**Driverless floor sweeper**

**Who it is for**
- Site-service firms that keep parks, squares and warehouses clean and can't staff night sweeping. We sell it to them directly, with spares from our catalogue.

**Volume and cost**
- 200 a year.
- Works cost under 14,000 euros each.

**Sweeping**
- Clears a path at least 1.0 m wide at 3.5 km/h or more, and travels between sites at 7 km/h or more.
- Picks up grit, litter and leaves, and doesn't blow fine dust back out.
- Carries 50 kg and at least 80 litres. One person empties it, lifting no more than 30 kg at a time.
- The main sweeping tool is changed on site without hand tools.

**Size and mobility**
- At most 1.9 m long, 1.35 m wide and 1.4 m high, everything included.
- Turns round in a 3.2 m aisle without reversing.
- At most 420 kg with a full load, for the van's tail lift.
- Climbs a 15 % ramp fully loaded, without a time limit, at sweeping speed.
- With a flat battery, one person can push it on level ground.

**Power**
- 48 V battery; total draw no more than 2000 W.
- Four hours of sweeping on level ground per charge.

**Surroundings**
- Outdoors in showers and dust, 0 to 40 °C.
- Uneven paving. It sweeps along kerbs and will sometimes hit them.

**Safety**
- Works among people. A touch at front or rear stops it, at 120 N or less.
- An emergency stop brings it to rest and then cuts the drive power. Opening access to moving sweeping parts does the same.

The designer's answer:

**Lifting grit with 2000 W**

The power limit decides how the dirt is picked up. Suction alone needs about 20 m/s of air under a nozzle 1 m wide and 20 mm high, which is 0.4 m³/s. At 3 kPa that is 1.2 kW of air, or 2.4 kW into a fan of 50 % efficiency. So brushes must do the lifting, and air only has to hold the dust.

Two side brushes, 728 apart and about 460 across the tips, feed a roller 270 in diameter and 560 long. The roller takes 800 W at 3000 rpm through an 18:90 toothed belt, so it turns at 600 rpm with about 12 N m. Its tips move at 8.5 m/s (62.8 rad/s × 0.135 m), enough to throw grit 8.5² / (2 × 9.81) = 3.7 m up; under the sloping hood, the mouths to the bin behind end 0.43 m above the floor. A 120 W fan draws through a mesh and a pleated filter above the bin. Four hand knobs press the filter on its gasket through rubber springs: 4 × 43 N/mm × 2 mm = 344 N.

One bin with 50 kg in it breaks the lifting limit, and a powered tipping gear would add a lifting frame and its drive to the cost. I split the bin into two loose halves of about 49 litres. Half the load, a 2.2 kg shell and its grip bar make about 27 kg. Both ride in an aluminium drawer that runs out 640 on telescopic slides, so each half lifts straight up. They are rotation-moulded in HDPE: hollow, seamless, and cheap in tooling at 400 a year.

**Driving 370 kg up a ramp**

Full, the machine weighs 320 + 50 = 370 kg. On 15 % the slope takes 538 N, and solid tyres about 3 % more of the weight: roughly 645 N in all.

Two separately driven wheels and a castor would turn on the spot, but they need two motors, gearboxes and drivers. The 3.2 m aisle doesn't ask for that. One steered front wheel with a small servo and one 800 W transaxle with a differential should cost less. The motor gives 2.55 N m; through 12:1 and a 15:45 chain stage each rear wheel gets 42 N m after losses. That is 2 × 42 / 0.127 = 661 N, just enough, at 4 km/h. Field weakening reaches 8 km/h with about half the pull, so fast travel is for nearly level ground. It also needs a person in control: driverless, I hold the machine to 4 km/h.

The chains are 08B-1 and carry 42 / 0.091 = 460 N. The transaxle slides 8 mm in slots to tension them. The price is that each chain passes only 30 mm above the floor under its wheel sprocket, where grit will wear it. Chain guards aren't in the model yet and must be added.

All three wheels share one turned aluminium hub with two 6205 bearings. In a hub at 60 °C a 52 mm seat grows 0.024 more than the steel ring (52 × 11.5e-6 × 40). The ring turns with the hub and must not creep, so I make the seat 0.04 under size; 0.02 would come loose. But a P7 seat may be only 0.021 under and the ring 0.013 small, so the drawing must ask for at least 0.037. I use C3 bearings for the squeeze, and the first hubs must be checked for free running when cold.

A rear wheel carries about 1200 N, 55 mm from the stub axle's shoulder. At 25 mm diameter that is 66 N m and 43 MPa. A side push of 600 N at the floor adds 76 N m and makes it 93 MPa, about a quarter of the yield of S355; kerb shocks and fatigue at the shoulder's notch have to be worked out.

**Steering**

With a wheelbase of 984 and 75 degrees of lock, the turning centre lies 264 from the centre line (984 / tan 75°). The far brush then sweeps a circle of about 2.8 m. I take 1500 N on the front wheel, which covers braking and running down a ramp. Turning it on the spot needs about 0.8 × 1500 × 0.078 / 4 = 23 N m; a 200 W servo through 25:1 and a 20:80 gear pair gives 54.

The stem runs in two 30206 taper bearings. A side push of 750 N at the floor bends it by 222 N m at the lower bearing: 84 MPa at 30 mm diameter, in S355. There is no steering brake; how easily the wheel turns against its gearing with the power off is to be tested. The gear mesh is set at assembly by the float of the motor bridge on its screws.

**Following the floor, and hitting kerbs**

Each side brush hangs on two links about 145 long. The upper one is skewed 5 degrees, so the brush tips forward as it comes down and sweeps with its front part. A self-locking 750 N actuator lifts it through an eye slotted by 35, so the floor can push the brush up without loading the screw. The links stand on a sprung upright post. A kerb swings the brush 12 degrees inward, or 208 × sin 12° = 43 mm.

The roller hangs on two arms. A 25 mm cross shaft is welded to the drive arm, and a slit lever is clamped to its other end with the roller lying level on the floor. That takes up the welding errors once. The idler arm sits on this lever by the shaft's end, a dowel and one knob. Three more knobs free the baffle, and the roller comes out through the door in the left flank.

**Touching people**

The front guard rail hangs on two struts, 182 below its pivot, with a spring of 8 N/mm at each, 73 below it. The springs are preloaded by 7 mm. The sensors lose the struts after about 7 mm of movement at their own height, with the springs squeezed 10.6 mm: 2 × 8 × 10.6 × 73 / 182 = 68 N at the rail. The brush posts' springs, of 12 N/mm, would reach about 140 N here if the robot then took 10 mm to stop. The softer ones give 2 × 8 × (7 + 26 × 73 / 182) × 73 / 182 = 112 N even at the end of the rail's travel, 9 mm to the trip and 17 beyond.

After the trip about 17 mm of travel is left. So the robot must creep at 0.5 km/h within a metre of anything it sees, and in reverse. That costs time in crowded places and along walls. The lidars and pods aren't safety-rated, and from 4 km/h a stop within 17 mm would take 36 m/s², so a safety-rated scanner must command the creep. The rail ends 416 from the centre line, but the brushes reach 594 and feel no touch; sensing must be added there. At the tail a bought contact edge stands 15 beyond the handles.

The stop button and coded sensors on the door and both bin halves open a safety relay. The traction driver brakes to rest, and within a second both contactors drop. The spring brake then closes; a T-handle on the tail releases it for pushing. The brake sits ahead of the differential, so with one rear wheel on ice it holds poorly. On a ramp it could run away, as it could with a chain that grit has worn through. Each rear hub must carry its own spring-applied drum brake, in the wheel's outer dish, since only 17 mm are free between hub and side plate. It must give more than 538 × 420 / 370 × 0.127 = 78 N m, for the heaviest machine allowed, and be freed by the same T-handle; that costs a second brake, and its fit and one tyre's grip on the ramp are to be tested.

**Frame and skin at 200 a year**

The frame is S235 plate, laser-cut, folded and welded: 4 mm side plates and bulkheads, a 3 mm deck and formers. Cast or pressed parts would need tools that 200 a year can't pay for. The front wheel stands 258 ahead of the front bulkhead, so the nose cheeks push at their feet. A 40 × 60 × 3 box beam behind the bulkhead leads that into the side plates, since 4 mm plate is weak out of its plane.

Welded frames scatter by millimetres. I put shims at the transaxle, drawer slides, guard struts and brush posts rather than machine the frame.

For the skin, injection moulds of this size are out at this volume. I vacuum-form 4 mm ABS in eleven panels; all but the bumper leave their tools square to their own trim planes. Returns that would lock on the tool are flat strips, bonded on. Shell screws float 2.2 mm in their tabs. The side panels hold by magnets and a key lock, for access to battery and filter.

Motors, actuators, brushes, slides, latches, sensors and drivers are bought. Cables pass through grommets in the deck and one side plate, and hang in free loops at the brush and roller motors. The drawer has no trailing cable: a sprung contact block meets its pad when it shuts.

Assembly runs from the inside out: frame, steering and traction, roller, brushes, guard, electrics and filter, drawer, then skins, mast, tail, battery and, last, the side panels.

**Check against the brief**

The hub brakes, chain guards, safety scanner, touch sensing at the brushes, a load sensor, a power limit, a radio control for fast travel and a creep rule that leaves out fixed walls and kerbs are still missing, and must be in before release.

- Length, width, height: met, at 1715 over guard and contact edge, about 1190 over the brushes, and 1220.
- Aisle: met, 2.8 m. Mass: met, 370 kg full, which leaves 50 for the hub brakes and the other missing parts.
- Path: about 1.1 m by the brushes' front arcs; to be tested. Sweeping speed: met in the open, at 4 km/h; missed within a metre of anything it sees, at 0.5 km/h. Fixed walls and kerbs beside its path must drop out of that rule, once tests show that the sensors tell them from people. Does the buyer accept the creep near people? Travel speed: missed when driverless, at 4 km/h. The drive reaches 8 km/h for a person in control, but a control for that person is still to be designed. It must be a hold-to-run radio control; how its user keeps up at 7 km/h has to be worked out.
- Load: 50 kg, met, on slides rated for 120 kg a pair. The halves hold 97 litres to the brim, but they fill through openings in their front walls, so the usable volume is to be tested. A lift is 27 kg if both halves fill alike; to be tested too. Nothing weighs the load yet, and some 18 litres of grit at 1.5 kg a litre bring a half to 30 kg: the load sensor must weigh each half and stop the sweeping before that.
- Ramp: to be tested. The sum leaves only some 2 %, or 9 kg, in hand, and the tyre drag in it is an estimate. Two hub brakes can weigh more; the chain stage must then be geared lower, by an eighth at most, so that 3.5 km/h for sweeping and 7 for travel remain.
- Roller change without tools: met, four knobs and a hand latch.
- 2000 W: the main motors add up to 1900 W at their shafts. With losses they would pass the limit if all were fully loaded at once, so the controller must slow the roller as the battery's draw nears 2000 W; to be written, then tested.
- Four hours: 48 V × 80 Ah = 3.84 kWh allows 960 W on average; to be tested.
- Picking up grit, litter and leaves, dust, showers, heat, uneven paving and kerb knocks: to be tested.
- Contact force: met on the guard rail at creep speed by the sum, with 68 N at the trip and 112 N at the end of the rail's travel. Missed at the brushes beside it, and open at 4 km/h until the scanner is in. Both ends to be tested, with the creep-speed stop.
- Emergency stop and access stops: provided; timing to be tested. Staying at rest on a ramp with one rear wheel on ice or a chain worn through: missed. How the hub brakes are anchored on the stub axles and tied to the T-handle has to be worked out.
- Pushing by hand: brake release provided; force to be tested.
- Cost: not costed. One traction motor, a common hub, cut sheet, formed skins and catalogue parts serve it.

design.py (build123d, millimetres) builds the pieces and their assembly, and ends with product, the parts list, where each made piece names the folder of its shop programs. Its other words: bodies: what moves as one, the first standing still; joins: how the copies of a body hold; joints: a tree, each at 0 in the pose drawn; stops: copies that meet at the end of a range; loops: pins that close a linkage; couples: gears, screws, belts and cables; rolls: how it runs on the floor; springs: their two ends; cables: drawn only; order: each copy with the way it comes from, and how far; show: about six seconds of the product at work; along: threaded on before the wire is fixed; yearly: how many are made in a year; spec: the ratings, loads, sizes and flows of such a product; drives: what moves each axis; tools: tool points with their payload. Part 1 of 6:

FILE: design.py
"""Driverless three-wheel floor sweeper. +x is the robot's left, +y its rear, z up."""
import math
from functools import cache

from build123d import *


# ---------------------------------------------------------------- skin sizes
WALL = 4  # vacuum-formed ABS, thickness
GAP = 2  # between two panels
CORD_D, CORD_SQUEEZE = 16, 3.5  # the sponge cord under the seams of roof and nose
GROOVE_Z, WAIST_Z = 483, 515
HALF_WAIST, FLANK_LEAN = 450, 4.5
TUCK = [(-50, 476), (-5, 508), (-1.5, 514), (110, 1150)]  # stand-out from the waist, height
RIB_FOOT_Z, EDGE_R = 400, 10
# Control ribs of the hood, fanned from the nose to the tail: crown y, crown z, foot y, fullness
RIBS = [(-204, 400, 300, 3.0), (-150, 590, 320, 4.0), (-75, 802, 345, 4.8), (18, 992, 380, 5.2), (174, 1065, 430, 6.2),
        (400, 1097, 520, 6.8), (700, 1046, 740, 6.9), (1000, 1000, 1010, 7.3), (1230, 952, 1230, 8.2), (1450, 1015, 1450, 10.5)]
BROW_Z, BROW_X = 941, 289  # where nose, roof and flank meet
NOSE_X, NOSE_FOOT_X = 336, 310  # half width of the nose at the waist and at the groove
FOOT_Z, ROOF_END_Y = GROOVE_Z + 1.5, 1312
# Each hood panel is drawn square off its own trim plane, and is routed in that direction.
NOSE_BASE = Plane((0, 98, BROW_Z), x_dir=(1, 0, 0)).rotated((73.5, 0, 0))
ROOF_BASE = Plane((0, 105, BROW_Z + 2), x_dir=(1, 0, 0)).rotated((-3.2, 0, 0))
FLANK_BASE = Plane((292.5, 105, BROW_Z), x_dir=(-1, 8, 0), z_dir=(8, 1, 0))
STRIP_BASE = Plane((255.5, 400, 1030), x_dir=(10, 91, -13), z_dir=(180, -7, 89))
SIDE_BASE = Plane((412, 0, FOOT_Z), x_dir=(0, 1, 0), z_dir=(49, 0, 5))
SILL_BASE = Plane.YZ.offset(380)
DOOR_SEAM = [(457, FOOT_Z), (452, 515), (427, 655), (396, 790), (376, 936)]  # y, z
STRIP_SEAM = [(376, 936), (386, 990), (402, 1033)]
SHOULDER_SEAM = [(376, 936), (656, 882), (937, 819), (1262, 748)]
FLANK_TAIL = [(1358, FOOT_Z), (1356, 515), (1296, 658), (1262, 748)]
STRIP_TAIL = [(1262, 748), (1254, 800), (1266, 850), (1310, 903)]
LIDAR_Y, BOSS_Z, BOSS_R = 316, 1087, 70
ANTENNAS = [(545, 1079), (1200, 976)]  # y and height of each pad
PAD_R, BOSS_SLOPE = 62, 38
ARCH_R, ARCH_TOP = 50, 586
MAST_HOLE, PEDESTAL_PCD = 40, 116
NOSE_PORTS = [692, 643]  # heights of the two nose cameras
PORT_D, EYE_D, LOCK_HOLE = 14.2, 8.2, 12.4
SIDE_EYE, LOCK_AT, TAIL_POD = (469, 642), (547, 570), (1314, 553)  # y, z
NOTCH_AT = (464, WAIST_Z + 3)  # the corner of the notch by which a side panel is prised off its magnets

# Lower body: a plan of three arcs (radius, angle reached) at the height of the lamp band
NOSE_Y, PLAN = -195, [(700, 18), (345, 80), (760, 88)]
SILL_Z = 110
SEAM_Y = 281  # the bumper parts from the flanks at the door, so that each leaves its tool
BAND_Z, BAND_H, BAND_T = 418.5, 25, 2
# Its section from the sill up: height, stand-out at the nose, stand-out at the flank, corner radius
SECTION = [(80, -6, 9.6, 0), (276, 2, 3.7, 40), (305, 21, 2.8, 12), (400, 0, 0, 60), (443, 0, 0, 20), (473, -60, -54, 6), (GROOVE_Z, -60, -54, 0)]
CHIN_FADE = (26, 76)  # plan angles between which the chin runs out
ARCH = [(-30, 258), (45, 248), (130, 222), (205, 188), (SEAM_Y, 154)]  # y, z of the edge over the brush
TAIL = [(1368, GROOVE_Z), (1396, 446), (1420, 282), (1229, SILL_Z)]
TAIL_SEAM, SEAM_CUT = [(1236, 445), (1272, 140)], (3, 1)  # the joint to the tail corner is a routed groove
LIP_W, LIP_Y = 22, (150, 213, SEAM_Y - 1)  # the return under the arch and the door would lock on the forming tool, and is bonded on
DOOR_Y, DOOR_Z, DOOR_R = (285, 682), 362, 16
DOOR_NOSE, DOOR_NOSE_R = (380, SILL_Z), 60
SILL_EDGE = [(DOOR_Y[0], ARCH[-1][1] - 1), DOOR_NOSE]
HINGE_Z, HINGE_H = (151, 310), 38
KNOB_AT = (310, 262)
BULGE_AT, BULGE_R, BULGE_FOOT, BULGE_H = (998, 148), 178, 238, 14
FRONT_PODS, POD_Z = (13.5, 40.5), 349  # plan angles
SIDE_PODS, SIDE_POD_Z = (247, 868), 391
POD_HOLE, WIRE_HOLE = 16, 6
LAMP_ARC, LAMP_H = (32, 68.5), 19  # plan angles
TAIL_LAMP_Y, TAIL_LAMP_L = 1342, 104

# ---------------------------------------------------------------- the frame under the shells
PLATE, SHEET, THIN = 4, 3, 2  # laser-cut steel
FRAME_X = 312  # inside of the side plates
SIDE_X = FRAME_X + PLATE
FRONT_Y, MID_Y, END_Y = 286, 720, 1345  # bulkheads and end of the deck
KEEL_Z, DECK_Z, DECK_X = 70, 480, 395
TOP_Z = DECK_Z + SHEET
SIDE_PLATE = [(FRONT_Y + PLATE, DECK_Z), (FRONT_Y + PLATE, 150), (350, KEEL_Z), (1200, KEEL_Z), (1384, 290), (1384, 430), (END_Y - 8, DECK_Z)]
WING = [(SIDE_X, 108), (SIDE_X, 150), (420, 170), (420, 440), (DECK_X, 465), (DECK_X, DECK_Z)]  # half of the front bulkhead
TUNNEL = [(FRONT_Y + PLATE, 112), (368, 140), (368, 255), (455, 332), (MID_Y, 427)]  # hood over the roller; it ends under the mouths' top edge
MOUTH, MOUTH_Z, BIN_X = (226, 156), 351, 143  # the roller throws through one mouth into each half of the bin
RETURN_PLATE, SPLITTER_Y = [(648, 80), (MID_Y, 190)], 680
BEAM, BEAM_Z = (40, 60, 3), 250  # the box section behind the cheeks' feet
OUTRIGGER_Y, OUTRIGGER_Z = {"left": (745, 1290), "right": (795, 1290)}, (270, 370)  # the right ones are turned round, their tabs forward
CHEEK_X, HEAD_DECK_Z, HEAD_DECK_T = 190, 330, 10  # the nose frame
CHEEK = [(FRONT_Y, 262), (-130, 262), (-130, 440), (-90, 470), (-90, 500), (-102, 530), (-30, 750), (42, 895), (140, 975), (FRONT_Y, 1010)]
BOW_Y, BOW_Z = 60, 575
CHEEK_WINDOW = [(BOW_Y, 500), (240, 500), (240, 945), (165, 925), (85, 860), (BOW_Y, 810)]
# Formers under the hood: front face, half outline, half window
FOOT = [(390, TOP_Z), (410, 530)]
FORMERS = {
    "front": (FRONT_Y, [*FOOT, (392, 750), (350, 900), (250, 993), (50, 1040), (50, BOSS_Z - WALL - PLATE)], [(150, 910), (150, 965), (40, 990)]),
    "middle": (767, [*FOOT, (394, 750), (348, 895), (250, 960), (100, 995)], [(345, 400), (350, 530), (338, 745), (298, 865), (225, 910), (90, 940)]),
    "rear": (1248, [*FOOT, (394, 750), (360, 845), (308, 884), (100, 933)], [(345, 400), (350, 530), (338, 740), (312, 812), (280, 838), (90, 880)])}
SIDE_WINDOW = [(215, 520), (350, 520), (338, 745), (300, 870), (215, 870)]
TIE_AT, TIE = (367, 755), 20
TAB_W, TAB_STAND, TAB_TIP, TAB_HOLE = 36, 23, 14, 10.5  # the bent tabs that carry the shells; each M6 floats 2.2 every way
COLLAR_H, COLLAR_PAD, MAGNET_D, BOND = 12, 30, 25, 0.1
GROMMET_HOLE = 28
GROMMETS = [(60, 400), (-365, 440), (365, 830), (365, 1318), (-365, 1318), (365, 440)]
SIDE_GROMMET = (780, 135)  # ahead of the transaxle's shim at the end of the chains' take-up
CLEAR = {3: 3.4, 4: 4.5, 5: 5.5, 6: 6.6, 8: 9, 10: 11}
NUT_HOLE, NUT_BODY = {5: 6.4, 6: 8.7}, {5: (8.7, 2), 6: (11, 4)}  # self-clinching nuts
PITCH = {3: 0.5, 4: 0.7, 5: 0.8, 6: 1, 8: 1.25, 10: 1.5, 12: 1, 16: 1.5, 20: 2.5, 22: 1.5}

# ---------------------------------------------------------------- guard rail
GUARD_Y, GUARD_Z, GUARD_H, GUARD_T = -268, 236, 20, 5
GUARD_ARCS, GUARD_END = [(1000, 12), (290, 58)], 34  # radius and angle reached; the straight end
GUARD_SLOTS, GUARD_BAR_Y = (60, 179, 332, 432), -111  # along the rail from its middle; pushed to its stop, the bar stays clear of the fork
GUARD_PIVOT, GUARD_STOP, GUARD_SWING = (-108, 418), (-60, 290), 8  # a push of 68 N swings the guard off its sensors
PIVOT_SHIM, PIVOT_PLAY = 2.7, 0.3  # beside each strut and over each brush post: shim rings, 0.5 to 4.7 to suit the welded frame, and the play that they leave
PIVOT_ROOM = PIVOT_SHIM + PIVOT_PLAY + 1  # with the bush's flange
GUARD_SENSOR, SENSOR_L, SENSOR_GAP, GUARD_SPRING, STRUT_X = (-116, 277), 50, 1, (-92, 345), CHEEK_X + PLATE + PIVOT_ROOM
PIVOT_D, PIVOT_L, PIVOT_THREAD = 10, 10, 13  # shoulder screws
SPRING_D, SPRING_WIRE, SPRING_L, SPRING_FREE, SPRING_COILS = 20, 2.5, 40, 47, 6  # 12 N/mm
GUARD_WIRE, GUARD_COILS = 2.25, 5.8  # the guard's springs, else the same: 8 N/mm, so the rail pushes with 112 N at most until it meets its stop
SEAT_W, SEAT_L, SEAT_AXIS, TONGUE_L = 38, 14, 15, 10  # spring seats

# ---------------------------------------------------------------- wheels, steering, traction
WHEEL_R, WHEEL_W, RIM_R, WEB_T = 127, 78, 76, 6
STEER_Y, AXLE_Y, TRACK_X = 28, 1012, 388
STEER_RANGE = 75
HUB_HALF, HUB_D, HUB_PCD = 55, 66, 90
BEARINGS = {6205: (25, 33.6, 52, 15), 6004: (20, 27, 42, 12)}  # bore, inner ring, outside, width
COLLAR_T, TIGHT = 3, 0.02  # mean interference of an N7 or m5 bearing seat
HUB_TIGHT = 0.04  # P7: the outer rings turn with the aluminium hubs, and stay tight in the heat
FORK_X = HUB_HALF + COLLAR_T
LEG_TOP, LEG_R, LEG_FLANGE = 52, 32, 26
CROWN_Z, CROWN_T = 266, 12
CONE_Z, HEAD_TOP, TAPER_W = 296, 376, 17.25  # 30206 bearings
HEAD_D, HEAD_PCD = 80, 102
MODULE, GEAR_TEETH, PINION_TEETH, BACKLASH = 2, 80, 20, 0.12
GEAR_Z, GEAR_W, GEAR_WEB_Z, GEAR_BORE = 403, 20, 411, 28
PINION_Y = STEER_Y + MODULE * (GEAR_TEETH + PINION_TEETH) / 2
BRIDGE_Z, BRIDGE_X, STEM_TOP = 440, 100, 440
BRIDGE_FEET = [(x, y) for x in (-122, 122) for y in (10, 146)]
SERVO_PCD, SENSOR_PITCH = 52, 66
CHAIN_PITCH, SPROCKET_T, BIG_TEETH, SMALL_TEETH, CHAIN_LINKS = 12.7, 7, 45, 15, 56  # ISO 606 08B-1
TRANSAXLE_Y, TRANSAXLE_BOLTS, CHAIN_TAKE_UP = 859, (80, 60), 8
SHIM_T = 3  # chosen from 1 to 5 to suit the welded frame
AXLE_TUBE_D, AXLE_TUBE_X = 40, 320

# ---------------------------------------------------------------- brushes and roller
BRUSH_X, BRUSH_Y = 364, 54
DISC_R, DISC_Z, DISC_T = 135, 172, 28
BRISTLES, TIP_Z = [(125, 230, 84), (113, 212, 60)], 88  # root radius, tip radius, count
CARRIER_Z, CARRIER_R, RING_H = 236, 75, 32
BRUSH_PCD, GEARHEAD_PCD, SET_SCREW_Z = 80, 94, 218
LINK_REAR, LINK_FRONT, LINK_STEP = (262, 218), (123, 259), 75  # pins of the lower link; the upper lies above them
LINK_SKEW = 5  # the upper link stands steeper, so the brush tips forward as it drops and sweeps with its front third
LIFT_TOP, BRUSH_TOUCH, BRUSH_DROP = (262, 456), 26, 40  # the drop beyond the first touch presses the bristles and follows their wear
FLOAT, ACTUATOR_L = 35, 177  # the slot in each actuator's rod eye, in which a brush rises over a bump, and the case's length
BRUSH_SWING, SWING_Z, SWING_T, SWING_EAR = 12, (244, 474), 8, 55  # a kerb swings the brush 43 inward about its upright post
LUG_GAP, LINK_T, SLEEVE_D = 42, 5, 14
EYE_WINDOW, EYE_WINDOW_Y = (LUG_GAP + 2, 36), LINK_FRONT[0] - 15  # the rod's eye dips through the carrier as the brush rises
SLEEVE_L = LUG_GAP + 2 * PLATE + 2.8
ROLLER_AT, ROLLER_R, ROLLER_HALF = (535, 185), 135, 280
PIVOT_AT, ROLLER_MOTOR_AT, ARM_PIN, ROLLER_LIFT_TOP = (325, 230), (372, 417), (632, 221), (600, 459)  # the actuator leans forward, so its slotted eye runs out behind the belt cover
ROLLER_TOUCH, ROLLER_DROP = 14, 19  # 16 of travel is left for pressure and wear
END_PLAY, ROLLER_PLAY = 0.5, 2  # at each end of the cross shaft, set by the clamp lever, and of the roller
ARM_X, ARM_T, SHAFT_D = 330, 8, 25
LEVER_KNOB, LEVER_DOWEL, CLAMP_AT, SLIT = 38, 68, (18, -30), 3  # on the clamp lever, from the cross shaft
HOUSING_L, HOUSING_D, HOUSING_PCD, ROLLER_MOTOR_PCD = 42, 52, 64, 85
HOUSING_X, ROLLER_LIFT_X = ARM_X + ARM_T - HOUSING_L, -ARM_X - ARM_T - LUG_GAP / 2
BELT_COVER_R, BELT_COVER_H, BELT_COVER_POSTS, POST_L = (80, 52), 48, (110, 200), 49  # on its posts the cover stands just clear of the arm
BELT_PITCH, BELT_W, PULLEY_TEETH = 5, 25, (90, 18)  # HTD 5M
SKIRT = [(304, 94), (375, 5), (724, 5), (724, 94)]
SKIRT_T, SKIRT_SCREWS = 3, [(y, 77) for y in (352, 465, 578, 691)]
BAFFLE_SCREWS = [(380, 125), (385, 290), (645, 312)]  # all within the door's opening
FLAP, FLAP_SCREWS, FLAP_Z = (580, 100), (-260, -130, 0, 130, 260), (123, 90)  # height of the screws, front and rear
REAR_FLAP_W = 2 * FRAME_X - 2

# ---------------------------------------------------------------- bin and dust filter
# The bin is a drawer on telescopic slides; it carries two halves of 50 litres that are lifted out one at a time.
BIN_Y, BIN_END, BIN_Z, BIN_TOP, BIN_W, BIN_WALL = 732, 1390, 189, 472, 280, 3
PAD_RAIL, BIN_GRIP, GRIP_PITCH = (25, 40, 2), (258, 30, 8), 236
SUMP_Z, BIN_BACK = 130, BIN_END - PAD_RAIL[0] - 12
BIN = [(BIN_Y, BIN_Z), (1055, BIN_Z), (1105, SUMP_Z), (1228, SUMP_Z), (BIN_BACK, 263), (BIN_BACK, BIN_TOP), (BIN_Y, BIN_TOP)]
DRAWER = [(BIN_Y - 5, BIN_Z + 15), (BIN_Y - 5, BIN_Z - SHEET), (1045, BIN_Z - SHEET), (1095, SUMP_Z - SHEET), (1242, SUMP_Z - SHEET), (BIN_END, 285), (BIN_END, 430)]
SLIDE, SLIDE_AT, SLIDE_SCREWS, BIN_TRAVEL = (19, 53, 650), (726, 312), (840, 1030, 1220), 640
SLIDE_SHIM = 2  # behind each slide, chosen from 0 to 4 to suit the welded frame; under 1.5 the channel's screws are M5x10, to clear the runner
SLIDE_X = FRAME_X - SLIDE_SHIM
DRAWER_X, BIN_PAD, BIN_PAD_Z = SLIDE_X - SLIDE[0], (200, 36), 404
BUFFER_AT = (250, BIN_Z + 9)  # the drawer shuts on two rubber buffers, not on its seals and contacts
BIN_LATCH, HANDLE_X, HANDLE_SPAN = (342, 360), 130, 120
CAM_DEPTH, CAM_REACH, CAM_SLOT = 16, 33, 10
SEAL_T, SEAL_W, GASKET_T = 12, 13, 2.4  # soft foam, squeezed by a third
FILTER_Y, FILTER, MESH_T, DUST_WINDOW = 1010, (500, 340, 70), 20, (180, 290)
# Four hand knobs press the shaker's frame on the filter with 85 N each, through rubber springs, and the filter on its gasket
FILTER_GASKET, GASKET_SQUEEZE = (10, 6), 2  # width and free thickness
MOUNT_GRID, MOUNT_H, MOUNT_SQUEEZE, MOUNT_POST_L, SHAKER_PITCH = (400, 358), 16, 2, 90, 100
CLAMP_D, CLAMP_NECK, CLAMP_L, CLAMP_THREAD, CLAMP_HOLE = 18, 10, 72, 14, 23
DUST_COVER, COVER_T, COVER_RIM, WASHER_T = (520, 480, 150), 3, 26, 1.6
COVER_SCREWS = [(x, y) for x in (-200, 0, 200) for y in (-254, 254)]
FILTER_SLOT, FILTER_SLOT_Z = (350, 76), 59  # the filter slides out to the right, behind a hatch
SLOT_CUTTER_D, SLOT_CUTTER_X, SLOT_RUN = 80, -DUST_COVER[0] / 2 - 18, FILTER_SLOT[0] - 64  # a disc cutter leaves the slot's ends slanted
HATCH, HATCH_Z, HATCH_KNOBS = (376, 122), 68, [(-130, 44), (130, 44)]
FAN_INLET, FAN_PCD, FAN_OUTLET, OUTLET_AT = 110, 226, (70, 76), (-63, 130)

# ---------------------------------------------------------------- electrics
BATTERY, BATTERY_Y, BATTERY_FEET = (520, 250, 230), 595, (552, 170)
# Units on the front former: x, z, width, height, depth; a negative depth stands forward
UNITS = {"Traction driver": (98, 565, 140, 110, 45), "Roller driver": (-98, 565, 140, 110, 45), "Brush driver": (-110, 700, 110, 80, 35),
         "Converter": (110, 700, 110, 80, 35), "Contactor": (0, 800, 46, 60, 65), "Fuse box": (125, 800, 80, 60, 40),
         "Drive fuse box": (0, 868, 140, 50, 30), "Safety relay": (-125, 800, 80, 60, 28), "Computer": (0, 830, 200, 120, -60),
         "Second contactor": (-153, 868, 46, 60, 65), "Charge contactor": (153, 868, 46, 60, 65), "Precharge unit": (0, 700, 40, 60, 30), "Control fuse box": (0, 640, 90, 34, 55)}
BOXES = {**UNITS, "Brake chopper": (-150, 415, 130, 70, 35)}  # it lies on the deck, which cools it: x, y
TWO_STRIPS = ("Safety relay", "Contactor", "Charge contactor", "Precharge unit")
BOARD, BOARD_Z, BOARD_HOLES, STANDOFF = (180, 100, 1.6), 640, (170, 90), 10
BOARD_SOCKETS = {"supply": (-72, 1), "lift supply": (-50, 1), "left lift": (-26, 1), "right lift": (0, 1), "roller lift": (26, 1), "shaker": (50, 1), "lamps": (72, 1),
                 "ultrasonic": (-50, -1), "relay": (0, -1), "dock": (26, -1), "CAN": (50, -1), "fan": (-26, -1)}  # x, and the upper or lower edge
BOARD_COVER, BOARD_COVER_SCREWS, PORT_Z, CABLE_PORT, CONNECTOR_L = (220, 160, 40), (250, 120), 17, 12.2, (12, 14)
IMU_AT, IMU_PITCH = (110, 235), 56
TAIL_PANEL = [(FORMERS["rear"][0] + SHEET, 970), (FORMERS["rear"][0] + SHEET, 745), (END_Y, 520), (END_Y, TOP_Z + 3)]
TAIL_EDGE = [(398, TOP_Z + 3), (441, 520), (421, 745), (410, 800), (387, 850), (336, 896), (200, 946), (80, 962)]
TAIL_SCREWS = [(x, z) for x, z in ((366, 775), (200, 888)) for x in (x, -x)]
FOOT_SCREWS = [(x, 500) for x in (-330, -110, 110, 330)]
SCREEN, SCREEN_Z, SCREEN_GRID = (320, 80, 22), 800, (280, 50)
REAR_EYE_Z, STOP_AT, KEY_AT, STOP_HOLE = 858, (-240, 790), (240, 790), 22.3  # IEC 60947-5-1 panel holes
CONTACTS_AT, SPEAKER_AT, PANEL_PITCH = (0, -45), (-120, 50), 90  # on the leaning face, from its middle
INLET_AT, RELEASE_AT, RELEASE_PULL, RELEASE_L = (-300, 70), (-300, -30), 25, 60  # the hand charger's socket and the brake's release, on the same face
RELEASE_ARM = (243, 77, 42)  # where the release cable pulls, from the transaxle's middle
# Coded sensors read a tag on the door and on each half of the bin
INTERLOCK_PITCH, INTERLOCK_REACH, TAG_D, TAG_T, TAG_HOLE = 28, 30, 20, 4, 12
BIN_TAG_Y, DOOR_SENSOR, DOOR_TAG_Y = 1320, (408, 330), 302  # the door's sensor: x, z
# The bin panel carries three pods and a contact edge that stands out beyond its handles; their leads cross to the frame by sprung contacts
REAR_PODS, EDGE, EDGE_Z, EDGE_LEAD_X = (390, 0, -390), (800, 36, 55), 304, 345
EDGE_SCREWS = [(x, EDGE_Z) for x in (-380, -130, 130, 380)]
EDGE_SLOT = 8  # the outer two take up the scatter of the bought carrier's holes
DRAWER_SOCKET, SOCKET_SCREWS, SOCKET_PINS, PLUG_T = (26, 24, 24), [(1340, 412), (1324, 412)], 4, 10

# ---------------------------------------------------------------- lidars, pods, door and locks
PEDESTAL_H, LIDAR_SCREWS, HEIGHT = 23, 56, 1220
CAP_R, CAP_H, CAP_BEND = 84, 36, 31
NOSE_LIDAR_AT, NOSE_LIDAR_GRID = (-132, 509), (48, 36)
POD_H, POD, POD_BOSS = 11, (54, 26), (71, 41)
HINGE_Y, HINGE_OUT, DOOR_SWING = DOOR_Y[1] - 2.5, 1.5, 175.5
LOCK_REACH = 60

LOW = (Align.CENTER, Align.CENTER, Align.MIN)
HIGH = (Align.CENTER, Align.CENTER, Align.MAX)
SIDES = (1, -1)  # left, right
LEFT, REAR, UP = Vector(1, 0, 0), Vector(0, 1, 0), Vector(0, 0, 1)


def sin(a):
    return math.sin(math.radians(a))


def cos(a):
    return math.cos(math.radians(a))


def tan(a):
    return math.tan(math.radians(a))


def polar(r, a):
    return r * cos(a), r * sin(a)


def moved(points, du=0.0, dv=0.0):
    return [(u + du, v + dv) for u, v in points]


def bent(points, radii, shift=0.0):
    """Edges of a path in the XY plane with rounded corners, shifted to its left."""
    p = [Vector(*q) for q in points]
    ways = [(b - a).normalized() for a, b in zip(p, p[1:])]
    lefts = [Vector(-w.Y, w.X) for w in ways]
    edges, last = [], p[0] + lefts[0] * shift
    for i, r in enumerate(radii):
        turn = math.atan2(ways[i].cross(ways[i + 1]).Z, ways[i].dot(ways[i + 1]))
        run, hand = r * math.tan(abs(turn) / 2), math.copysign(1, turn)
        centre = p[i + 1] - ways[i] * run + lefts[i] * hand * r
        arc = [centre + n * (shift - hand * r) for n in (lefts[i], (lefts[i] + lefts[i + 1]).normalized(), lefts[i + 1])]
        edges += [Edge.make_line(last, arc[0]), Edge.make_three_point_arc(*arc)]
        last = arc[2]
    return edges + [Edge.make_line(last, p[-1] + lefts[-1] * shift)]


def strip(points, t, radii=None):
    """The section of a folded sheet: t thick to the left of the path. Without radii every bend has t inside."""
    if radii is None:
        turns = [(Vector(*b) - Vector(*a)).cross(Vector(*c) - Vector(*b)).Z for a, b, c in zip(points, points[1:], points[2:])]
        radii = [2 * t if turn > 0 else t for turn in turns]
    one, other = bent(points, radii), bent(points, radii, t)
    return Face(Wire([*one, Edge.make_line(one[-1] @ 1, other[-1] @ 1), *other[::-1], Edge.make_line(other[0] @ 0, one[0] @ 0)]))


def hit(body, origin, way):
    """Where a ray from inside a body leaves it."""
    ray = Axis(origin, way)
    points = [p for face in body.faces() for p, _ in face.find_intersection_points(ray)]
    return max(points, key=lambda p: (p - ray.position).dot(ray.direction))


def seen(plane, points):
    return [tuple(plane.to_local_coords(Vector(p)))[:2] for p in points]


def other_hand(shape):
    with BuildPart() as part:
        add(shape)
        mirror(about=Plane.YZ, mode=Mode.REPLACE)
    return part.part


# ---------------------------------------------------------------- the hood's master surface
def rib(u):
    """The control ribs blended as a cubic B-spline; u counts ribs."""
    ends = [[2 * a - b for a, b in zip(RIBS[i], RIBS[k])] for i, k in ((0, 1), (-1, -2))]
    rows, k = [ends[0], *RIBS, ends[1]], min(int(u), len(RIBS) - 2)
    t = u - k
    weights = ((1 - t) ** 3, 3 * t ** 3 - 6 * t * t + 4, -3 * t ** 3 + 3 * t * t + 3 * t + 1, t ** 3)
    return [sum(w * row[i] for w, row in zip(weights, rows[k:k + 4])) / 6 for i in range(4)]


def hood_point(u, angle):
    """A point of rib u, a superellipse from the left foot (0) over the crown (90) to the right foot (180)."""
    crown_y, crown_z, foot_y, full = rib(u)
    r = 1.0
    for _ in range(12):
        r -= ((r * cos(angle)) ** 2 + (r * sin(angle)) ** full - 1) / (2 * r * cos(angle) ** 2 + full * r ** (full - 1) * sin(angle) ** full)
    z = RIB_FOOT_Z + (crown_z - RIB_FOOT_Z) * r * sin(angle)
    return Vector((HALF_WAIST - (z - WAIST_Z) * tan(FLANK_LEAN)) * r * cos(angle), foot_y + (crown_y - foot_y) * r * sin(angle), z)


def hood_section(u, inset):
    points, first = [], 3 - inset / 4
    for k in range(33):
        a = first + (180 - 2 * first) * k / 32
        along, across = hood_point(u, a + 0.1) - hood_point(u, a - 0.1), hood_point(u + 0.01, a) - hood_point(u - 0.01, a)
        normal = across.cross(along).normalized()
        crown_y, crown_z, foot_y, _ = rib(u)
        inward = along.cross(Vector(0, crown_z - RIB_FOOT_Z, foot_y - crown_y)).normalized()
        points.append(hood_point(u, a) + inward * (inset / abs(inward.dot(normal))))
    return Wire([Edge.make_spline(points, parameters=list(range(33))), Edge.make_line(points[-1], points[0])])


@cache
def dome(inset):
    first, last = 0.2 - inset / 40, 8.8 + inset / 40
    return Solid.make_loft([hood_section(first + (last - first) * k / 25, inset) for k in range(26)])


@cache
def tuck(inset):
    """The funnel that cuts the hood back from the waist crease to the groove."""
    waist = dome(0).intersect(Face.make_rect(4000, 4000, Plane.XY.offset(WAIST_Z)))
    line = max(Compound(waist).edges(), key=lambda e: e.length)
    spots = [0.5 + math.copysign(abs(k / 20) ** 1.4, k) / 2 for k in range(-20, 21)]
    hand = math.copysign(1, (line @ 0).X)
    low, bend, middle, _, high = bent(TUCK, [EDGE_R, EDGE_R], inset)
    corners = [low @ 0 - low % 0 * 26 * inset, bend @ 0, bend @ 0.5, middle @ 0, middle @ 1, high @ 0, high @ 1]

    def ring(corner):
        points = [line @ s + Vector(-(line % s).Y, (line % s).X) * hand * corner.X + Vector(0, 0, corner.Y - WAIST_Z) for s in spots]
        return Wire([Edge.make_spline(points, parameters=spots), Edge.make_line(points[-1], points[0])])

    return Solid.make_loft([ring(corner) for corner in corners], ruled=True)


@cache
def hood(inset):
    """The upper body as one solid; inset by WALL, the room under it."""
    return dome(inset) & tuck(inset)


@cache
def roof_body(inset):
    """The dome with the raised pads for the lidar and the antennas."""
    with BuildPart() as part:
        add(dome(inset))
        for y, z, r in [(LIDAR_Y, BOSS_Z, BOSS_R), *[(y, z, PAD_R) for y, z in ANTENNAS]]:
            edges = bent([(0, z), (r, z), (r + 45 / tan(BOSS_SLOPE), z - 45)], [EDGE_R], -inset)
            foot = edges[-1] @ 1
            section = Face(Wire([*edges, *Wire.make_polygon([foot, (0, foot.Y), edges[0] @ 0], close=False).edges()]))
            revolve(Plane.XZ.offset(-y) * section, Axis((0, y, 0), UP))
    return part.part


@cache
def hood_wall():
    return hood(0) - hood(WALL)


def nose_edge(z):
    x, end = (BROW_X, BROW_Z) if z > WAIST_Z else (NOSE_FOOT_X, GROOVE_Z)
    return NOSE_X + (x - NOSE_X) * (z - WAIST_Z) / (end - WAIST_Z)


def on_nose(x, z):
    return hit(hood(WALL), (x, 300, z), (0, -1, 0))


def on_flank(spots, dy=0.0, dz=0.0):
    return [hit(hood(WALL), (0, y + dy, z + dz), (1, 0, 0)) for y, z in spots]


def panel(wall, outline, base, depth=320):
    """What the router leaves of a formed wall: all that stands over the outline. The panel's origin is that of its trim plane."""
    with BuildPart() as trimmed:
        add(wall)
        extrude(Pos(base.z_dir * -20) * outline, amount=depth, dir=base.z_dir, mode=Mode.INTERSECT)
        split(bisect_by=base)
    with BuildPart() as part:
        add(base.to_local_coords(trimmed.part))
    return part.part


def nose_outline():
    foot = seen(NOSE_BASE, (on_nose(nose_edge(FOOT_Z) * k / 6, FOOT_Z) for k in range(1, 7)))
    side = seen(NOSE_BASE, (on_nose(nose_edge(z), z) for z in (WAIST_Z - 2, *range(WAIST_Z + 66, BROW_Z + 1, 60))))
    brow = seen(NOSE_BASE, (on_nose(BROW_X * k / 5, BROW_Z) for k in range(1, 5))) + side[-1:]
    arch = seen(NOSE_BASE, [on_nose(0, ARCH_TOP)])[0][1] - ARCH_R
    with BuildSketch(NOSE_BASE) as outline:
        with BuildLine():
            for half in (foot, brow):
                Spline(*[(-u, v) for u, v in half[::-1]], *half)
            for s in SIDES:
                Line((s * foot[-1][0], foot[-1][1]), (s * side[0][0], side[0][1]))
                Spline(*[(s * u, v) for u, v in side])
        make_face()
        with Locations((0, arch - 50)):
            SlotCenterToCenter(100, 2 * ARCH_R, rotation=90, mode=Mode.SUBTRACT)
    return outline.sketch


def nose_ports():
    return [NOSE_BASE.location.inverse() * facing(on_nose(0, z) - REAR * 9, -REAR) for z in NOSE_PORTS]


def make_nose():
    with BuildPart() as part:
        add(panel(hood_wall(), nose_outline(), NOSE_BASE))
        bores(PORT_D, 20, nose_ports())
    return part.part


def roof_outline():
    def rim(base, y):
        """The left flank's rim at y, less the gap."""
        plane = base.offset(-GAP)
        up = Vector(-plane.z_dir.Z, 0, plane.z_dir.X)
        return hit(dome(0), plane.intersect(Axis((0, y, 850), (1, 0, 0))), up)

    rear = seen(ROOF_BASE, (rim(STRIP_BASE, y) for y in (*range(405, 1300, 95), ROOF_END_Y)))
    front = seen(ROOF_BASE, (rim(FLANK_BASE, y) for y in (92, 150, 220, 310))) + rear[:1]
    with BuildSketch(ROOF_BASE) as outline:
        with BuildLine():
            for s in SIDES:
                Spline(*[(s * u, v) for u, v in front])
                Spline(*[(s * u, v) for u, v in rear])
            Line(rear[-1], (-rear[-1][0], rear[-1][1]))
            Polyline(front[0], (front[0][0], -150), (-front[0][0], -150), (-front[0][0], front[0][1]))
        make_face()
        with Locations(*seen(ROOF_BASE, [(0, LIDAR_Y, BOSS_Z - WALL / 2)])):
            Circle(MAST_HOLE / 2, mode=Mode.SUBTRACT)
            with PolarLocations(PEDESTAL_PCD / 2, 4, 45):
                Circle(3.5, mode=Mode.SUBTRACT)
        with Locations(*seen(ROOF_BASE, [(0, y, z - WALL / 2) for y, z in ANTENNAS])):
            Circle(POD_HOLE / 2, mode=Mode.SUBTRACT)
    return outline.sketch


def make_roof():
    return panel(roof_body(0) - roof_body(WALL), roof_outline(), ROOF_BASE)


def cord(points):
    """A sponge cord that lies under these points of the hood's middle layer."""
    skin = dome(WALL / 2).faces().sort_by(SortBy.AREA)[-1]
    line = Edge.make_spline([point - skin.normal_at(point) * (WALL / 2 + CORD_D / 2 - CORD_SQUEEZE) for point in points])
    spans = len(points) // 2
    with BuildPart() as part:
        with BuildSketch(Plane(line @ 0, z_dir=line % 0)):
            Circle(CORD_D / 2)
        sweep(path=Wire([line.trim(k / spans, (k + 1) / spans) for k in range(spans)]))
    return part.part


def make_roof_seal():
    """It is bonded under the rims round the roof, as far back as the tail panel; the roof comes down on it."""
    def side(plane, y):
        return hit(dome(WALL / 2), plane.intersect(Axis((0, y, 850), LEFT)), Vector(-plane.z_dir.Z, 0, plane.z_dir.X))

    half = [hit(dome(WALL / 2), ROOF_BASE.from_local_coords((x, 200, -GAP)), -ROOF_BASE.y_dir) for x in (35, 100, 160, 210, 250, 275)]
    half += [side(FLANK_BASE.offset(-GAP / 2), y) for y in (128, 160, 210, 270, 330, 380)]
    half += [side(STRIP_BASE.offset(-GAP / 2), y) for y in (430, *range(500, 1200, 95), FORMERS["rear"][0] - 2)]
    return cord([Vector(-p.X, p.Y, p.Z) for p in half[::-1]] + half)


@cache
def make_left_nose_seal():
    """It is bonded behind the nose's edge; the front flank comes down on it."""
    return cord([hit(dome(WALL / 2), (nose_edge(z) + 1.5 * GAP, 300, z), -REAR) for z in range(WAIST_Z + 5, BROW_Z, 50)])


def make_right_nose_seal():
    return other_hand(make_left_nose_seal())


def front_flank_outline():
    low, high = [seen(FLANK_BASE, on_flank(run, -GAP / 2)) for run in (DOOR_SEAM, STRIP_SEAM)]
    nose = seen(FLANK_BASE, (on_nose(nose_edge(z) + GAP, z) for z in (FOOT_Z, WAIST_Z - 3, *range(WAIST_Z + 5, 841, 80))))
    nose += seen(FLANK_BASE, (on_nose(nose_edge(z) - under_plane, z) for z, under_plane in ((890, 3), (935, 12))))  # here the trim plane takes over
    foot = seen(FLANK_BASE, on_flank((y, FOOT_Z) for y in (20, 100, 250)))
    with BuildSketch(FLANK_BASE) as outline:
        with BuildLine():
            Spline(*low)
            Spline(*high)
            Polyline(high[-1], (nose[-1][0] - 20, high[-1][1]), nose[-1])
            Spline(*nose[2:])
            Polyline(*nose[:3])
            Spline(nose[0], *foot, low[0])
        make_face()
    return outline.sketch


def strip_outline():
    seam = STRIP_SEAM[:1] + moved(STRIP_SEAM[1:], GAP)  # the two cuts lean toward each other here
    front, low, tail = [seen(STRIP_BASE, on_flank(run, GAP / 2, GAP / 2)) for run in (seam, SHOULDER_SEAM, STRIP_TAIL)]
    with BuildSketch(STRIP_BASE) as outline:
        with BuildLine():
            for run in (front, low, tail):
                Spline(*run)
            Polyline(tail[-1], (tail[-1][0], 60), (front[-1][0], 60), front[-1])
        make_face()
    return outline.sketch


def side_panel_outline():
    front, top, tail = [seen(SIDE_BASE, on_flank(run, GAP / 2, -GAP / 2)) for run in (DOOR_SEAM, SHOULDER_SEAM, FLANK_TAIL)]
    with BuildSketch(SIDE_BASE) as outline:
        with BuildLine():
            Spline(*front)
            Spline(*top)
            Polyline(front[0], (front[0][0], -20), (tail[0][0], -20), *tail[1:])
        make_face()
        with Locations(*seen(SIDE_BASE, on_flank([NOTCH_AT]))):
            RectangleRounded(60, 80, 6, align=(Align.MAX, Align.MAX), mode=Mode.SUBTRACT)
        for at, d in ((SIDE_EYE, EYE_D), (LOCK_AT, LOCK_HOLE), (TAIL_POD, POD_HOLE)):
            with Locations(*seen(SIDE_BASE, on_flank([at]))):
                Circle(d / 2, mode=Mode.SUBTRACT)
    return outline.sketch


@cache
def make_left_front_flank():
    return panel(hood_wall(), front_flank_outline(), FLANK_BASE)


@cache
def make_left_shoulder_strip():
    return panel(hood_wall(), strip_outline(), STRIP_BASE)


@cache
def make_left_side_panel():
    return panel(hood_wall(), side_panel_outline(), SIDE_BASE)


# ---------------------------------------------------------------- the lower body
def plan_point(angle):
    """The left half of the lower plan, where its normal has turned by angle from straight ahead."""
    x, y, start = 0, NOSE_Y, 0
    for r, end in PLAN:
        to = min(angle, end)
        x, y, start = x + r * (sin(to) - sin(start)), y + r * (cos(start) - cos(to)), to
    return x, y


HALF_BODY = plan_point(PLAN[-1][1])[0] + (SEAM_Y - plan_point(PLAN[-1][1])[1]) / tan(PLAN[-1][1])
SILL_LEAN = math.degrees(math.atan2(SECTION[0][2], SECTION[3][0] - SECTION[0][0]))


def sill_x(z):
    """The outside of the lower flank at height z."""
    return HALF_BODY + max(SECTION[3][0] - z, 0) * tan(SILL_LEAN)


def lower_section(angle):
    """Corners (stand-out, height) and radii of the lower body's section; a trace of the chin stays for the loft's sake."""
    t = min(max((angle - CHIN_FADE[0]) / (CHIN_FADE[1] - CHIN_FADE[0]), 0), 1)
    t = t * t * (3 - 2 * t) * 0.99
    return [(nose + (flank - nose) * t, z) for z, nose, flank, _ in SECTION], [row[3] for row in SECTION[1:-1]]


def station(angle, point=None):
    """The upright plane square to the plan at that angle: its x points outward."""
    return Plane((*(point or plan_point(angle)), 0), x_dir=(sin(angle), -cos(angle), 0), z_dir=(-cos(angle), -sin(angle), 0))


def lower_sweep(section):
    """The left half of a section carried round the plan, from the centre line to the seam."""
    (r1, a1), (r2, a2), (r3, a3) = PLAN
    front = Solid.revolve(station(0) * section(0), a1, Axis((0, NOSE_Y + r1, 0), (0, 0, 1)))
    corner = Solid.make_loft([(station(a) * section(a)).outer_wire() for a in (a1 + (a2 - a1) * k / 12 for k in range(13))])
    centre = Vector(plan_point(a2)) - Vector(sin(a2), -cos(a2)) * r3
    side = Solid.revolve(station(a2) * section(90), a3 - a2, Axis(centre, (0, 0, 1)))
    straight = Solid.extrude(station(a3) * section(90), Vector(cos(a3), sin(a3)) * 110)
    return [front, corner, side, straight]


def lower_wall(angle):
    points, radii = lower_section(angle)
    return strip(points, WALL, radii)


def pod_seat(angle, side=1, inset=0.0):
    """The plane on which a front pod sits: z outward, y up the skin."""
    def skin(a, z):
        (o0, z0), (o1, z1) = lower_section(a)[0][2:4]
        out, (x, y) = o0 + (o1 - o0) * (z - z0) / (z1 - z0), plan_point(a)
        return Vector(side * (x + out * sin(a)), y - out * cos(a), z)

    along = (skin(angle + side, POD_Z) - skin(angle - side, POD_Z)).normalized()
    return Plane(skin(angle, POD_Z), x_dir=along, z_dir=along.cross(skin(angle, POD_Z + 1) - skin(angle, POD_Z))).offset(-inset)

def side_pod_seat(y, side):
    """The same on the flank, or on the bumper's straight end; it bridges the bend above the sill."""
    turn, half = PLAN[-1][1] if y < SEAM_Y else 90, POD_BOSS[0] / 2
    low, high = sill_x(SIDE_POD_Z - half), sill_x(SIDE_POD_Z + half)
    x, lean = (low + high) / 2 + BOND - max(SEAM_Y - y, 0) / tan(turn), math.degrees(math.atan2(low - high, 2 * half))
    normal = Vector(side * sin(turn) * cos(lean), -cos(turn) * cos(lean), sin(lean))
    return Plane((side * x, y, SIDE_POD_Z), x_dir=(cos(turn), side * sin(turn), 0), z_dir=normal)


def lamp_wire(side):
    a = LAMP_ARC[1] - 4
    x, y = plan_point(a)
    return Plane((side * x, y, BAND_Z), z_dir=(side * sin(a), -cos(a), 0))


def bumper_holes():
    pods = [pod_seat(a, s) for a in FRONT_PODS for s in SIDES] + [side_pod_seat(SIDE_PODS[0], s) for s in SIDES]
    return [(seat, POD_HOLE) for seat in pods] + [(lamp_wire(s), WIRE_HOLE) for s in SIDES]


def arch_edge():
    """The bumper's lower edge over the brush, in side view."""
    return Edge.make_spline([Vector(*p) for p in ARCH], tangents=[Vector(1, 0), Vector(1, -0.45)])


def make_bumper():
    with BuildPart() as part:
        add(lower_sweep(lower_wall))
        mirror(about=Plane.YZ)
        with BuildSketch(Plane.YZ):
            with BuildLine():
                add(arch_edge())
                Polyline(ARCH[-1], (SEAM_Y, 500), (-300, 500), (-300, ARCH[0][1]), ARCH[0])
            make_face()
        extrude(amount=500, both=True, mode=Mode.INTERSECT)
        for seat, d in bumper_holes():
            with Locations(seat):
                Cylinder(d / 2, 30, mode=Mode.SUBTRACT)
    return part.part


ARCH_LIP = Plane((0, *ARCH[-1]), x_dir=Vector(0, *ARCH[-1]) - Vector(0, *ARCH[2]), z_dir=LEFT.cross(Vector(0, *ARCH[-1]) - Vector(0, *ARCH[2])))


def make_arch_lip():
    wall, top = Compound(lower_sweep(lower_wall)), ARCH_LIP.offset(WALL)
    edge = seen(ARCH_LIP, (hit(wall, top.intersect(Axis((600, y, 0), UP)), -LEFT) - LEFT * BOND for y in (LIP_Y[0], sum(LIP_Y[:2]) / 2, *LIP_Y[1:])))
    with BuildPart() as part:
        with BuildSketch():
            with BuildLine():
                ThreePointArc(*edge[:3])
                Polyline(edge[2], edge[3], *moved([edge[3], edge[2]], 0, LIP_W), *moved(edge[:1], 0, WALL), edge[0])
            make_face()
        extrude(amount=WALL)
    return part.part


def make_sill_lip():
    with BuildPart() as part:
        with BuildSketch():
            with Locations((-WALL, 0)):  # it ends where the door's corner rounds off
                Rectangle(round(math.dist(*SILL_EDGE)) - 4 * WALL, LIP_W, align=(Align.CENTER, Align.MIN))
        extrude(amount=WALL)
    return part.part


@cache
def flank_body(inset):
    """The lower flank with its wheel bulge, solid to the inside."""
    rows = [SECTION[0], *SECTION[3:]]
    edges = bent([(HALF_BODY + out, z) for z, _, out, _ in rows], [row[3] for row in rows[1:-1]], inset)
    a, b = edges[0] @ 0, edges[-1] @ 1
    y, z = BULGE_AT
    axis = Plane((sill_x(z) - inset, y, z), x_dir=(0, 1, 0), z_dir=(cos(SILL_LEAN), 0, sin(SILL_LEAN)))
    rim = BULGE_R - inset * 0.2
    with BuildPart() as part:
        with BuildSketch(Plane.XZ.offset(-200 + inset)):
            add(Face(Wire([*edges, *Wire.make_polygon([b, (360, b.Y), (360, a.Y), a], close=False).edges()])))
        extrude(amount=-1300 - 2 * inset)
        with BuildSketch(Plane(axis.origin, x_dir=axis.x_dir, z_dir=axis.y_dir * -1)):
            with BuildLine():
                blend = ThreePointArc((rim, BULGE_H), ((rim + BULGE_FOOT) / 2, BULGE_H * 0.3), (BULGE_FOOT, -0.5))
                Polyline(blend @ 1, (BULGE_FOOT, -3), (0, -3), (0, BULGE_H), blend @ 0)
            make_face()
        revolve(axis=Axis(axis.origin, axis.z_dir))
    return part.part


def lower_flank_outline(door):
    with BuildSketch(SILL_BASE) as outline:
        Polygon((SEAM_Y + GAP, GROOVE_Z + 5), (SEAM_Y + GAP, ARCH[-1][1]), DOOR_NOSE, *TAIL[::-1], (TAIL[0][0], GROOVE_Z + 5), align=None)
        fillet(outline.vertices().sort_by(Axis.X)[-1], 60)
        fillet(outline.vertices().sort_by_distance(DOOR_NOSE)[0], DOOR_NOSE_R)
        if door:
            with Locations((DOOR_Y[1] + GAP - 300, DOOR_Z + GAP - 200)):
                RectangleRounded(600, 400, DOOR_R + GAP, mode=Mode.SUBTRACT)
        for at, d in (((SIDE_PODS[1], SIDE_POD_Z), POD_HOLE), ((TAIL_LAMP_Y - 30, BAND_Z), 8)):
            with Locations(at):
                Circle(d / 2, mode=Mode.SUBTRACT)
    return outline.sketch


def tail_seam():
    """The ends of the groove's floor."""
    return [SILL_BASE.to_local_coords(SILL.from_local_coords((*point, -SEAM_CUT[1]))) for point in TAIL_SEAM]


def lower_flank(door):
    top, foot = tail_seam()
    with BuildPart() as part:
        add(panel(flank_body(0) - flank_body(WALL), lower_flank_outline(door), SILL_BASE, 170))
        with BuildSketch(Plane((top + foot) / 2, x_dir=top - foot, z_dir=LEFT.cross(top - foot))):
            SlotCenterToCenter((top - foot).length, SEAM_CUT[0])
        extrude(amount=WALL, mode=Mode.SUBTRACT)
    return part.part


def make_left_lower_flank():
    return lower_flank(door=True)


def make_right_lower_flank():  # without a door
    return other_hand(lower_flank(door=False))


def make_right_front_flank():
    return other_hand(make_left_front_flank())


def make_right_shoulder_strip():
    return other_hand(make_left_shoulder_strip())


def make_right_side_panel():
    return other_hand(make_left_side_panel())


# ---------------------------------------------------------------- sketch and feature helpers
def outline(points, r=0, mode=Mode.ADD):
    face = Face(Wire.make_polygon(points))
    add(face.fillet_2d(r, face.vertices()) if r else face, mode=mode)


def holes(d, points):
    with Locations(*points):
        Circle(d / 2, mode=Mode.SUBTRACT)


def slots(length, d, points, angle=0):
    with Locations(*points):
        SlotOverall(length, d, rotation=angle, mode=Mode.SUBTRACT)


def both_halves(half):
    return [*half, *[(-u, v) for u, v in half[::-1]]]


def grid(size, at=(0, 0)):
    return [(at[0] + i * size[0] / 2, at[1] + k * size[1] / 2) for i in SIDES for k in SIDES]


def pair(pitch, at=(0, 0)):
    return [(at[0] + s * pitch / 2, at[1]) for s in SIDES]


def on_circle(pcd, count, start=0, at=(0, 0)):
    return moved([polar(pcd / 2, start + 360 * k / count) for k in range(count)], *at)


def heading(a, b):
    return math.degrees(math.atan2(b[1] - a[1], b[0] - a[0]))


def swung(point, about, angle):
    return moved([polar(math.dist(point, about), heading(about, point) + angle)], *about)[0]


def taut(wheels, grow=0.0):
    """The face inside a band drawn round circles (centre, radius), given anticlockwise."""
    spans = [heading(a, b) - math.degrees(math.acos((ra - rb) / math.dist(a, b))) for (a, ra), (b, rb) in zip(wheels, wheels[1:] + wheels[:1])]
    arcs = []
    for (centre, r), start, end in zip(wheels, spans[-1:] + spans, spans):
        arcs.append(Edge.make_three_point_arc(*moved([polar(r + grow, start + (end - start) % 360 * k / 2) for k in range(3)], *centre)))
    return Face(Wire([e for a, b in zip(arcs, arcs[1:] + arcs[:1]) for e in (a, Edge.make_line(a @ 1, b @ 0))]))


def stepped(start, outside, inside=None, edge=0.5):
    """Half the section of a turned piece along z, its corners broken. Each step is (diameter, z where it ends), or also its own chamfer."""
    def run(steps):
        ends = [start] + [step[1] for step in steps]
        return [(Vector(step[0] / 2, z), (*step, edge)[2]) for step, a, b in zip(steps, ends, ends[1:]) for z in (a, b)]

    corners, points = run(outside) + run(inside or [(0, outside[-1][1])])[::-1], []
    for (a, _), (b, size), (c, _) in zip(corners[-1:] + corners, corners, corners[1:] + corners[:1]):
        size = min(size, (a - b).length, (c - b).length) if b.X and (b - a).cross(c - b).Z > 0 else 0
        points += [b + (a - b).normalized() * size, b + (c - b).normalized() * size] if size else [b]
    return Plane.XZ * Face(Wire.make_polygon([p for p, q in zip(points, points[1:] + points[:1]) if (p - q).length > 1e-6]))


def turned(section):
    with BuildPart() as part:
        revolve(section, Axis.Z)
    return part.part


def facing(point, way, x_dir=None):
    return Plane(point, x_dir=x_dir, z_dir=way).location


def rod(d, length, places, mode=Mode.ADD):
    """Cylinders that stand on these places."""
    with Locations(*places):
        Cylinder(d / 2, length, align=LOW, mode=mode)


def bores(d, depth, places):
    """Holes that go down from these places."""
    with Locations(*places):
        Cylinder(d / 2, depth, align=HIGH, mode=Mode.SUBTRACT)


def blind_threads(d, depth, places):
    """Tapped holes, with the drill's run-out under the thread."""
    core, run_out = (d - PITCH[d]) / 2, depth + 3 * PITCH[d]
    section = Face(Wire.make_polygon([(0, 0, 0), (d / 2, 0, 0), (d / 2, 0, -depth), (core, 0, -depth), (core, 0, -run_out), (0, 0, -run_out - core / tan(59))]))
    with Locations(*places):
        add(Solid.revolve(section, 360, Axis.Z), mode=Mode.SUBTRACT)


def at_height(points, z):
    return [(u, v, z) for u, v in points]


def under(points, z=0):
    return [facing((u, v, z), -UP) for u, v in points]


def keyed(d, width, depth):
    """A DIN 6885 bore, its keyway toward +x."""
    Circle(d / 2, mode=Mode.SUBTRACT)
    Rectangle(d / 2 + depth, width, align=(Align.MIN, Align.CENTER), mode=Mode.SUBTRACT)


# ---------------------------------------------------------------- where the shells meet the frame
def hood_normal(u, angle):
    return (hood_point(u + 0.01, angle) - hood_point(u - 0.01, angle)).cross(hood_point(u, angle + 0.1) - hood_point(u, angle - 0.1)).normalized()


def hood_seat(depth, pad=0, start=(4.5, 45), **where):
    """The plane that lies depth under the hood's left half, at two of x, y and z; its z points outward. A pad of that diameter clears the hollow."""
    def miss(u, angle):
        point = hood_point(u, angle) - hood_normal(u, angle) * depth
        return [getattr(point, axis.upper()) - value for axis, value in where.items()]

    u, angle = start
    for _ in range(14):
        (f, g), (fu, gu), (fa, ga) = miss(u, angle), miss(u + 0.01, angle), miss(u, angle + 0.1)
        turn = (fu - f) * (ga - g) - (fa - f) * (gu - g)
        u -= min(max((f * (ga - g) - g * (fa - f)) / turn * 0.01, -0.6), 0.6)
        angle -= min(max((g * (fu - f) - f * (gu - g)) / turn * 0.1, -8), 8)
    point, normal = hood_point(u, angle), hood_normal(u, angle)
    near = [hood_point(u + du, angle + da) - point for du, da in ((polar(0.06, k)[0], polar(1.5, k)[1]) for k in range(0, 360, 20))]
    sag = max(-d.dot(normal) / d.dot(d) for d in near) * (pad / 2) ** 2
    return Plane(point - normal * (depth + sag), x_dir=UP.cross(normal) if abs(normal.Z) < 0.9 else REAR.cross(normal), z_dir=normal)


def sill_seat(y, z, depth=0.0):
    """The same on the left lower flank, or on the bumper's straight end."""
    lean, turn = SILL_LEAN * (z < SECTION[3][0]), PLAN[-1][1] if y < SEAM_Y else 90
    normal = Vector(sin(turn) * cos(lean), -cos(turn) * cos(lean), sin(lean))
    return Plane(Vector(sill_x(z) - max(SEAM_Y - y, 0) / tan(turn), y, z) - normal * depth, x_dir=(cos(turn), sin(turn), 0), z_dir=normal)


def flipped(plane, side=-1):
    """A plane's twin on the right side."""
    def twin(v):
        return Vector(v.X * side, v.Y, v.Z)

    return Plane(twin(plane.origin), x_dir=twin(plane.x_dir) * side, z_dir=twin(plane.z_dir))


SEAT_DEPTH = WALL + BOND + COLLAR_H
SILL = Plane((sill_x(0), 0, 0), x_dir=REAR, z_dir=(cos(SILL_LEAN), 0, sin(SILL_LEAN)))
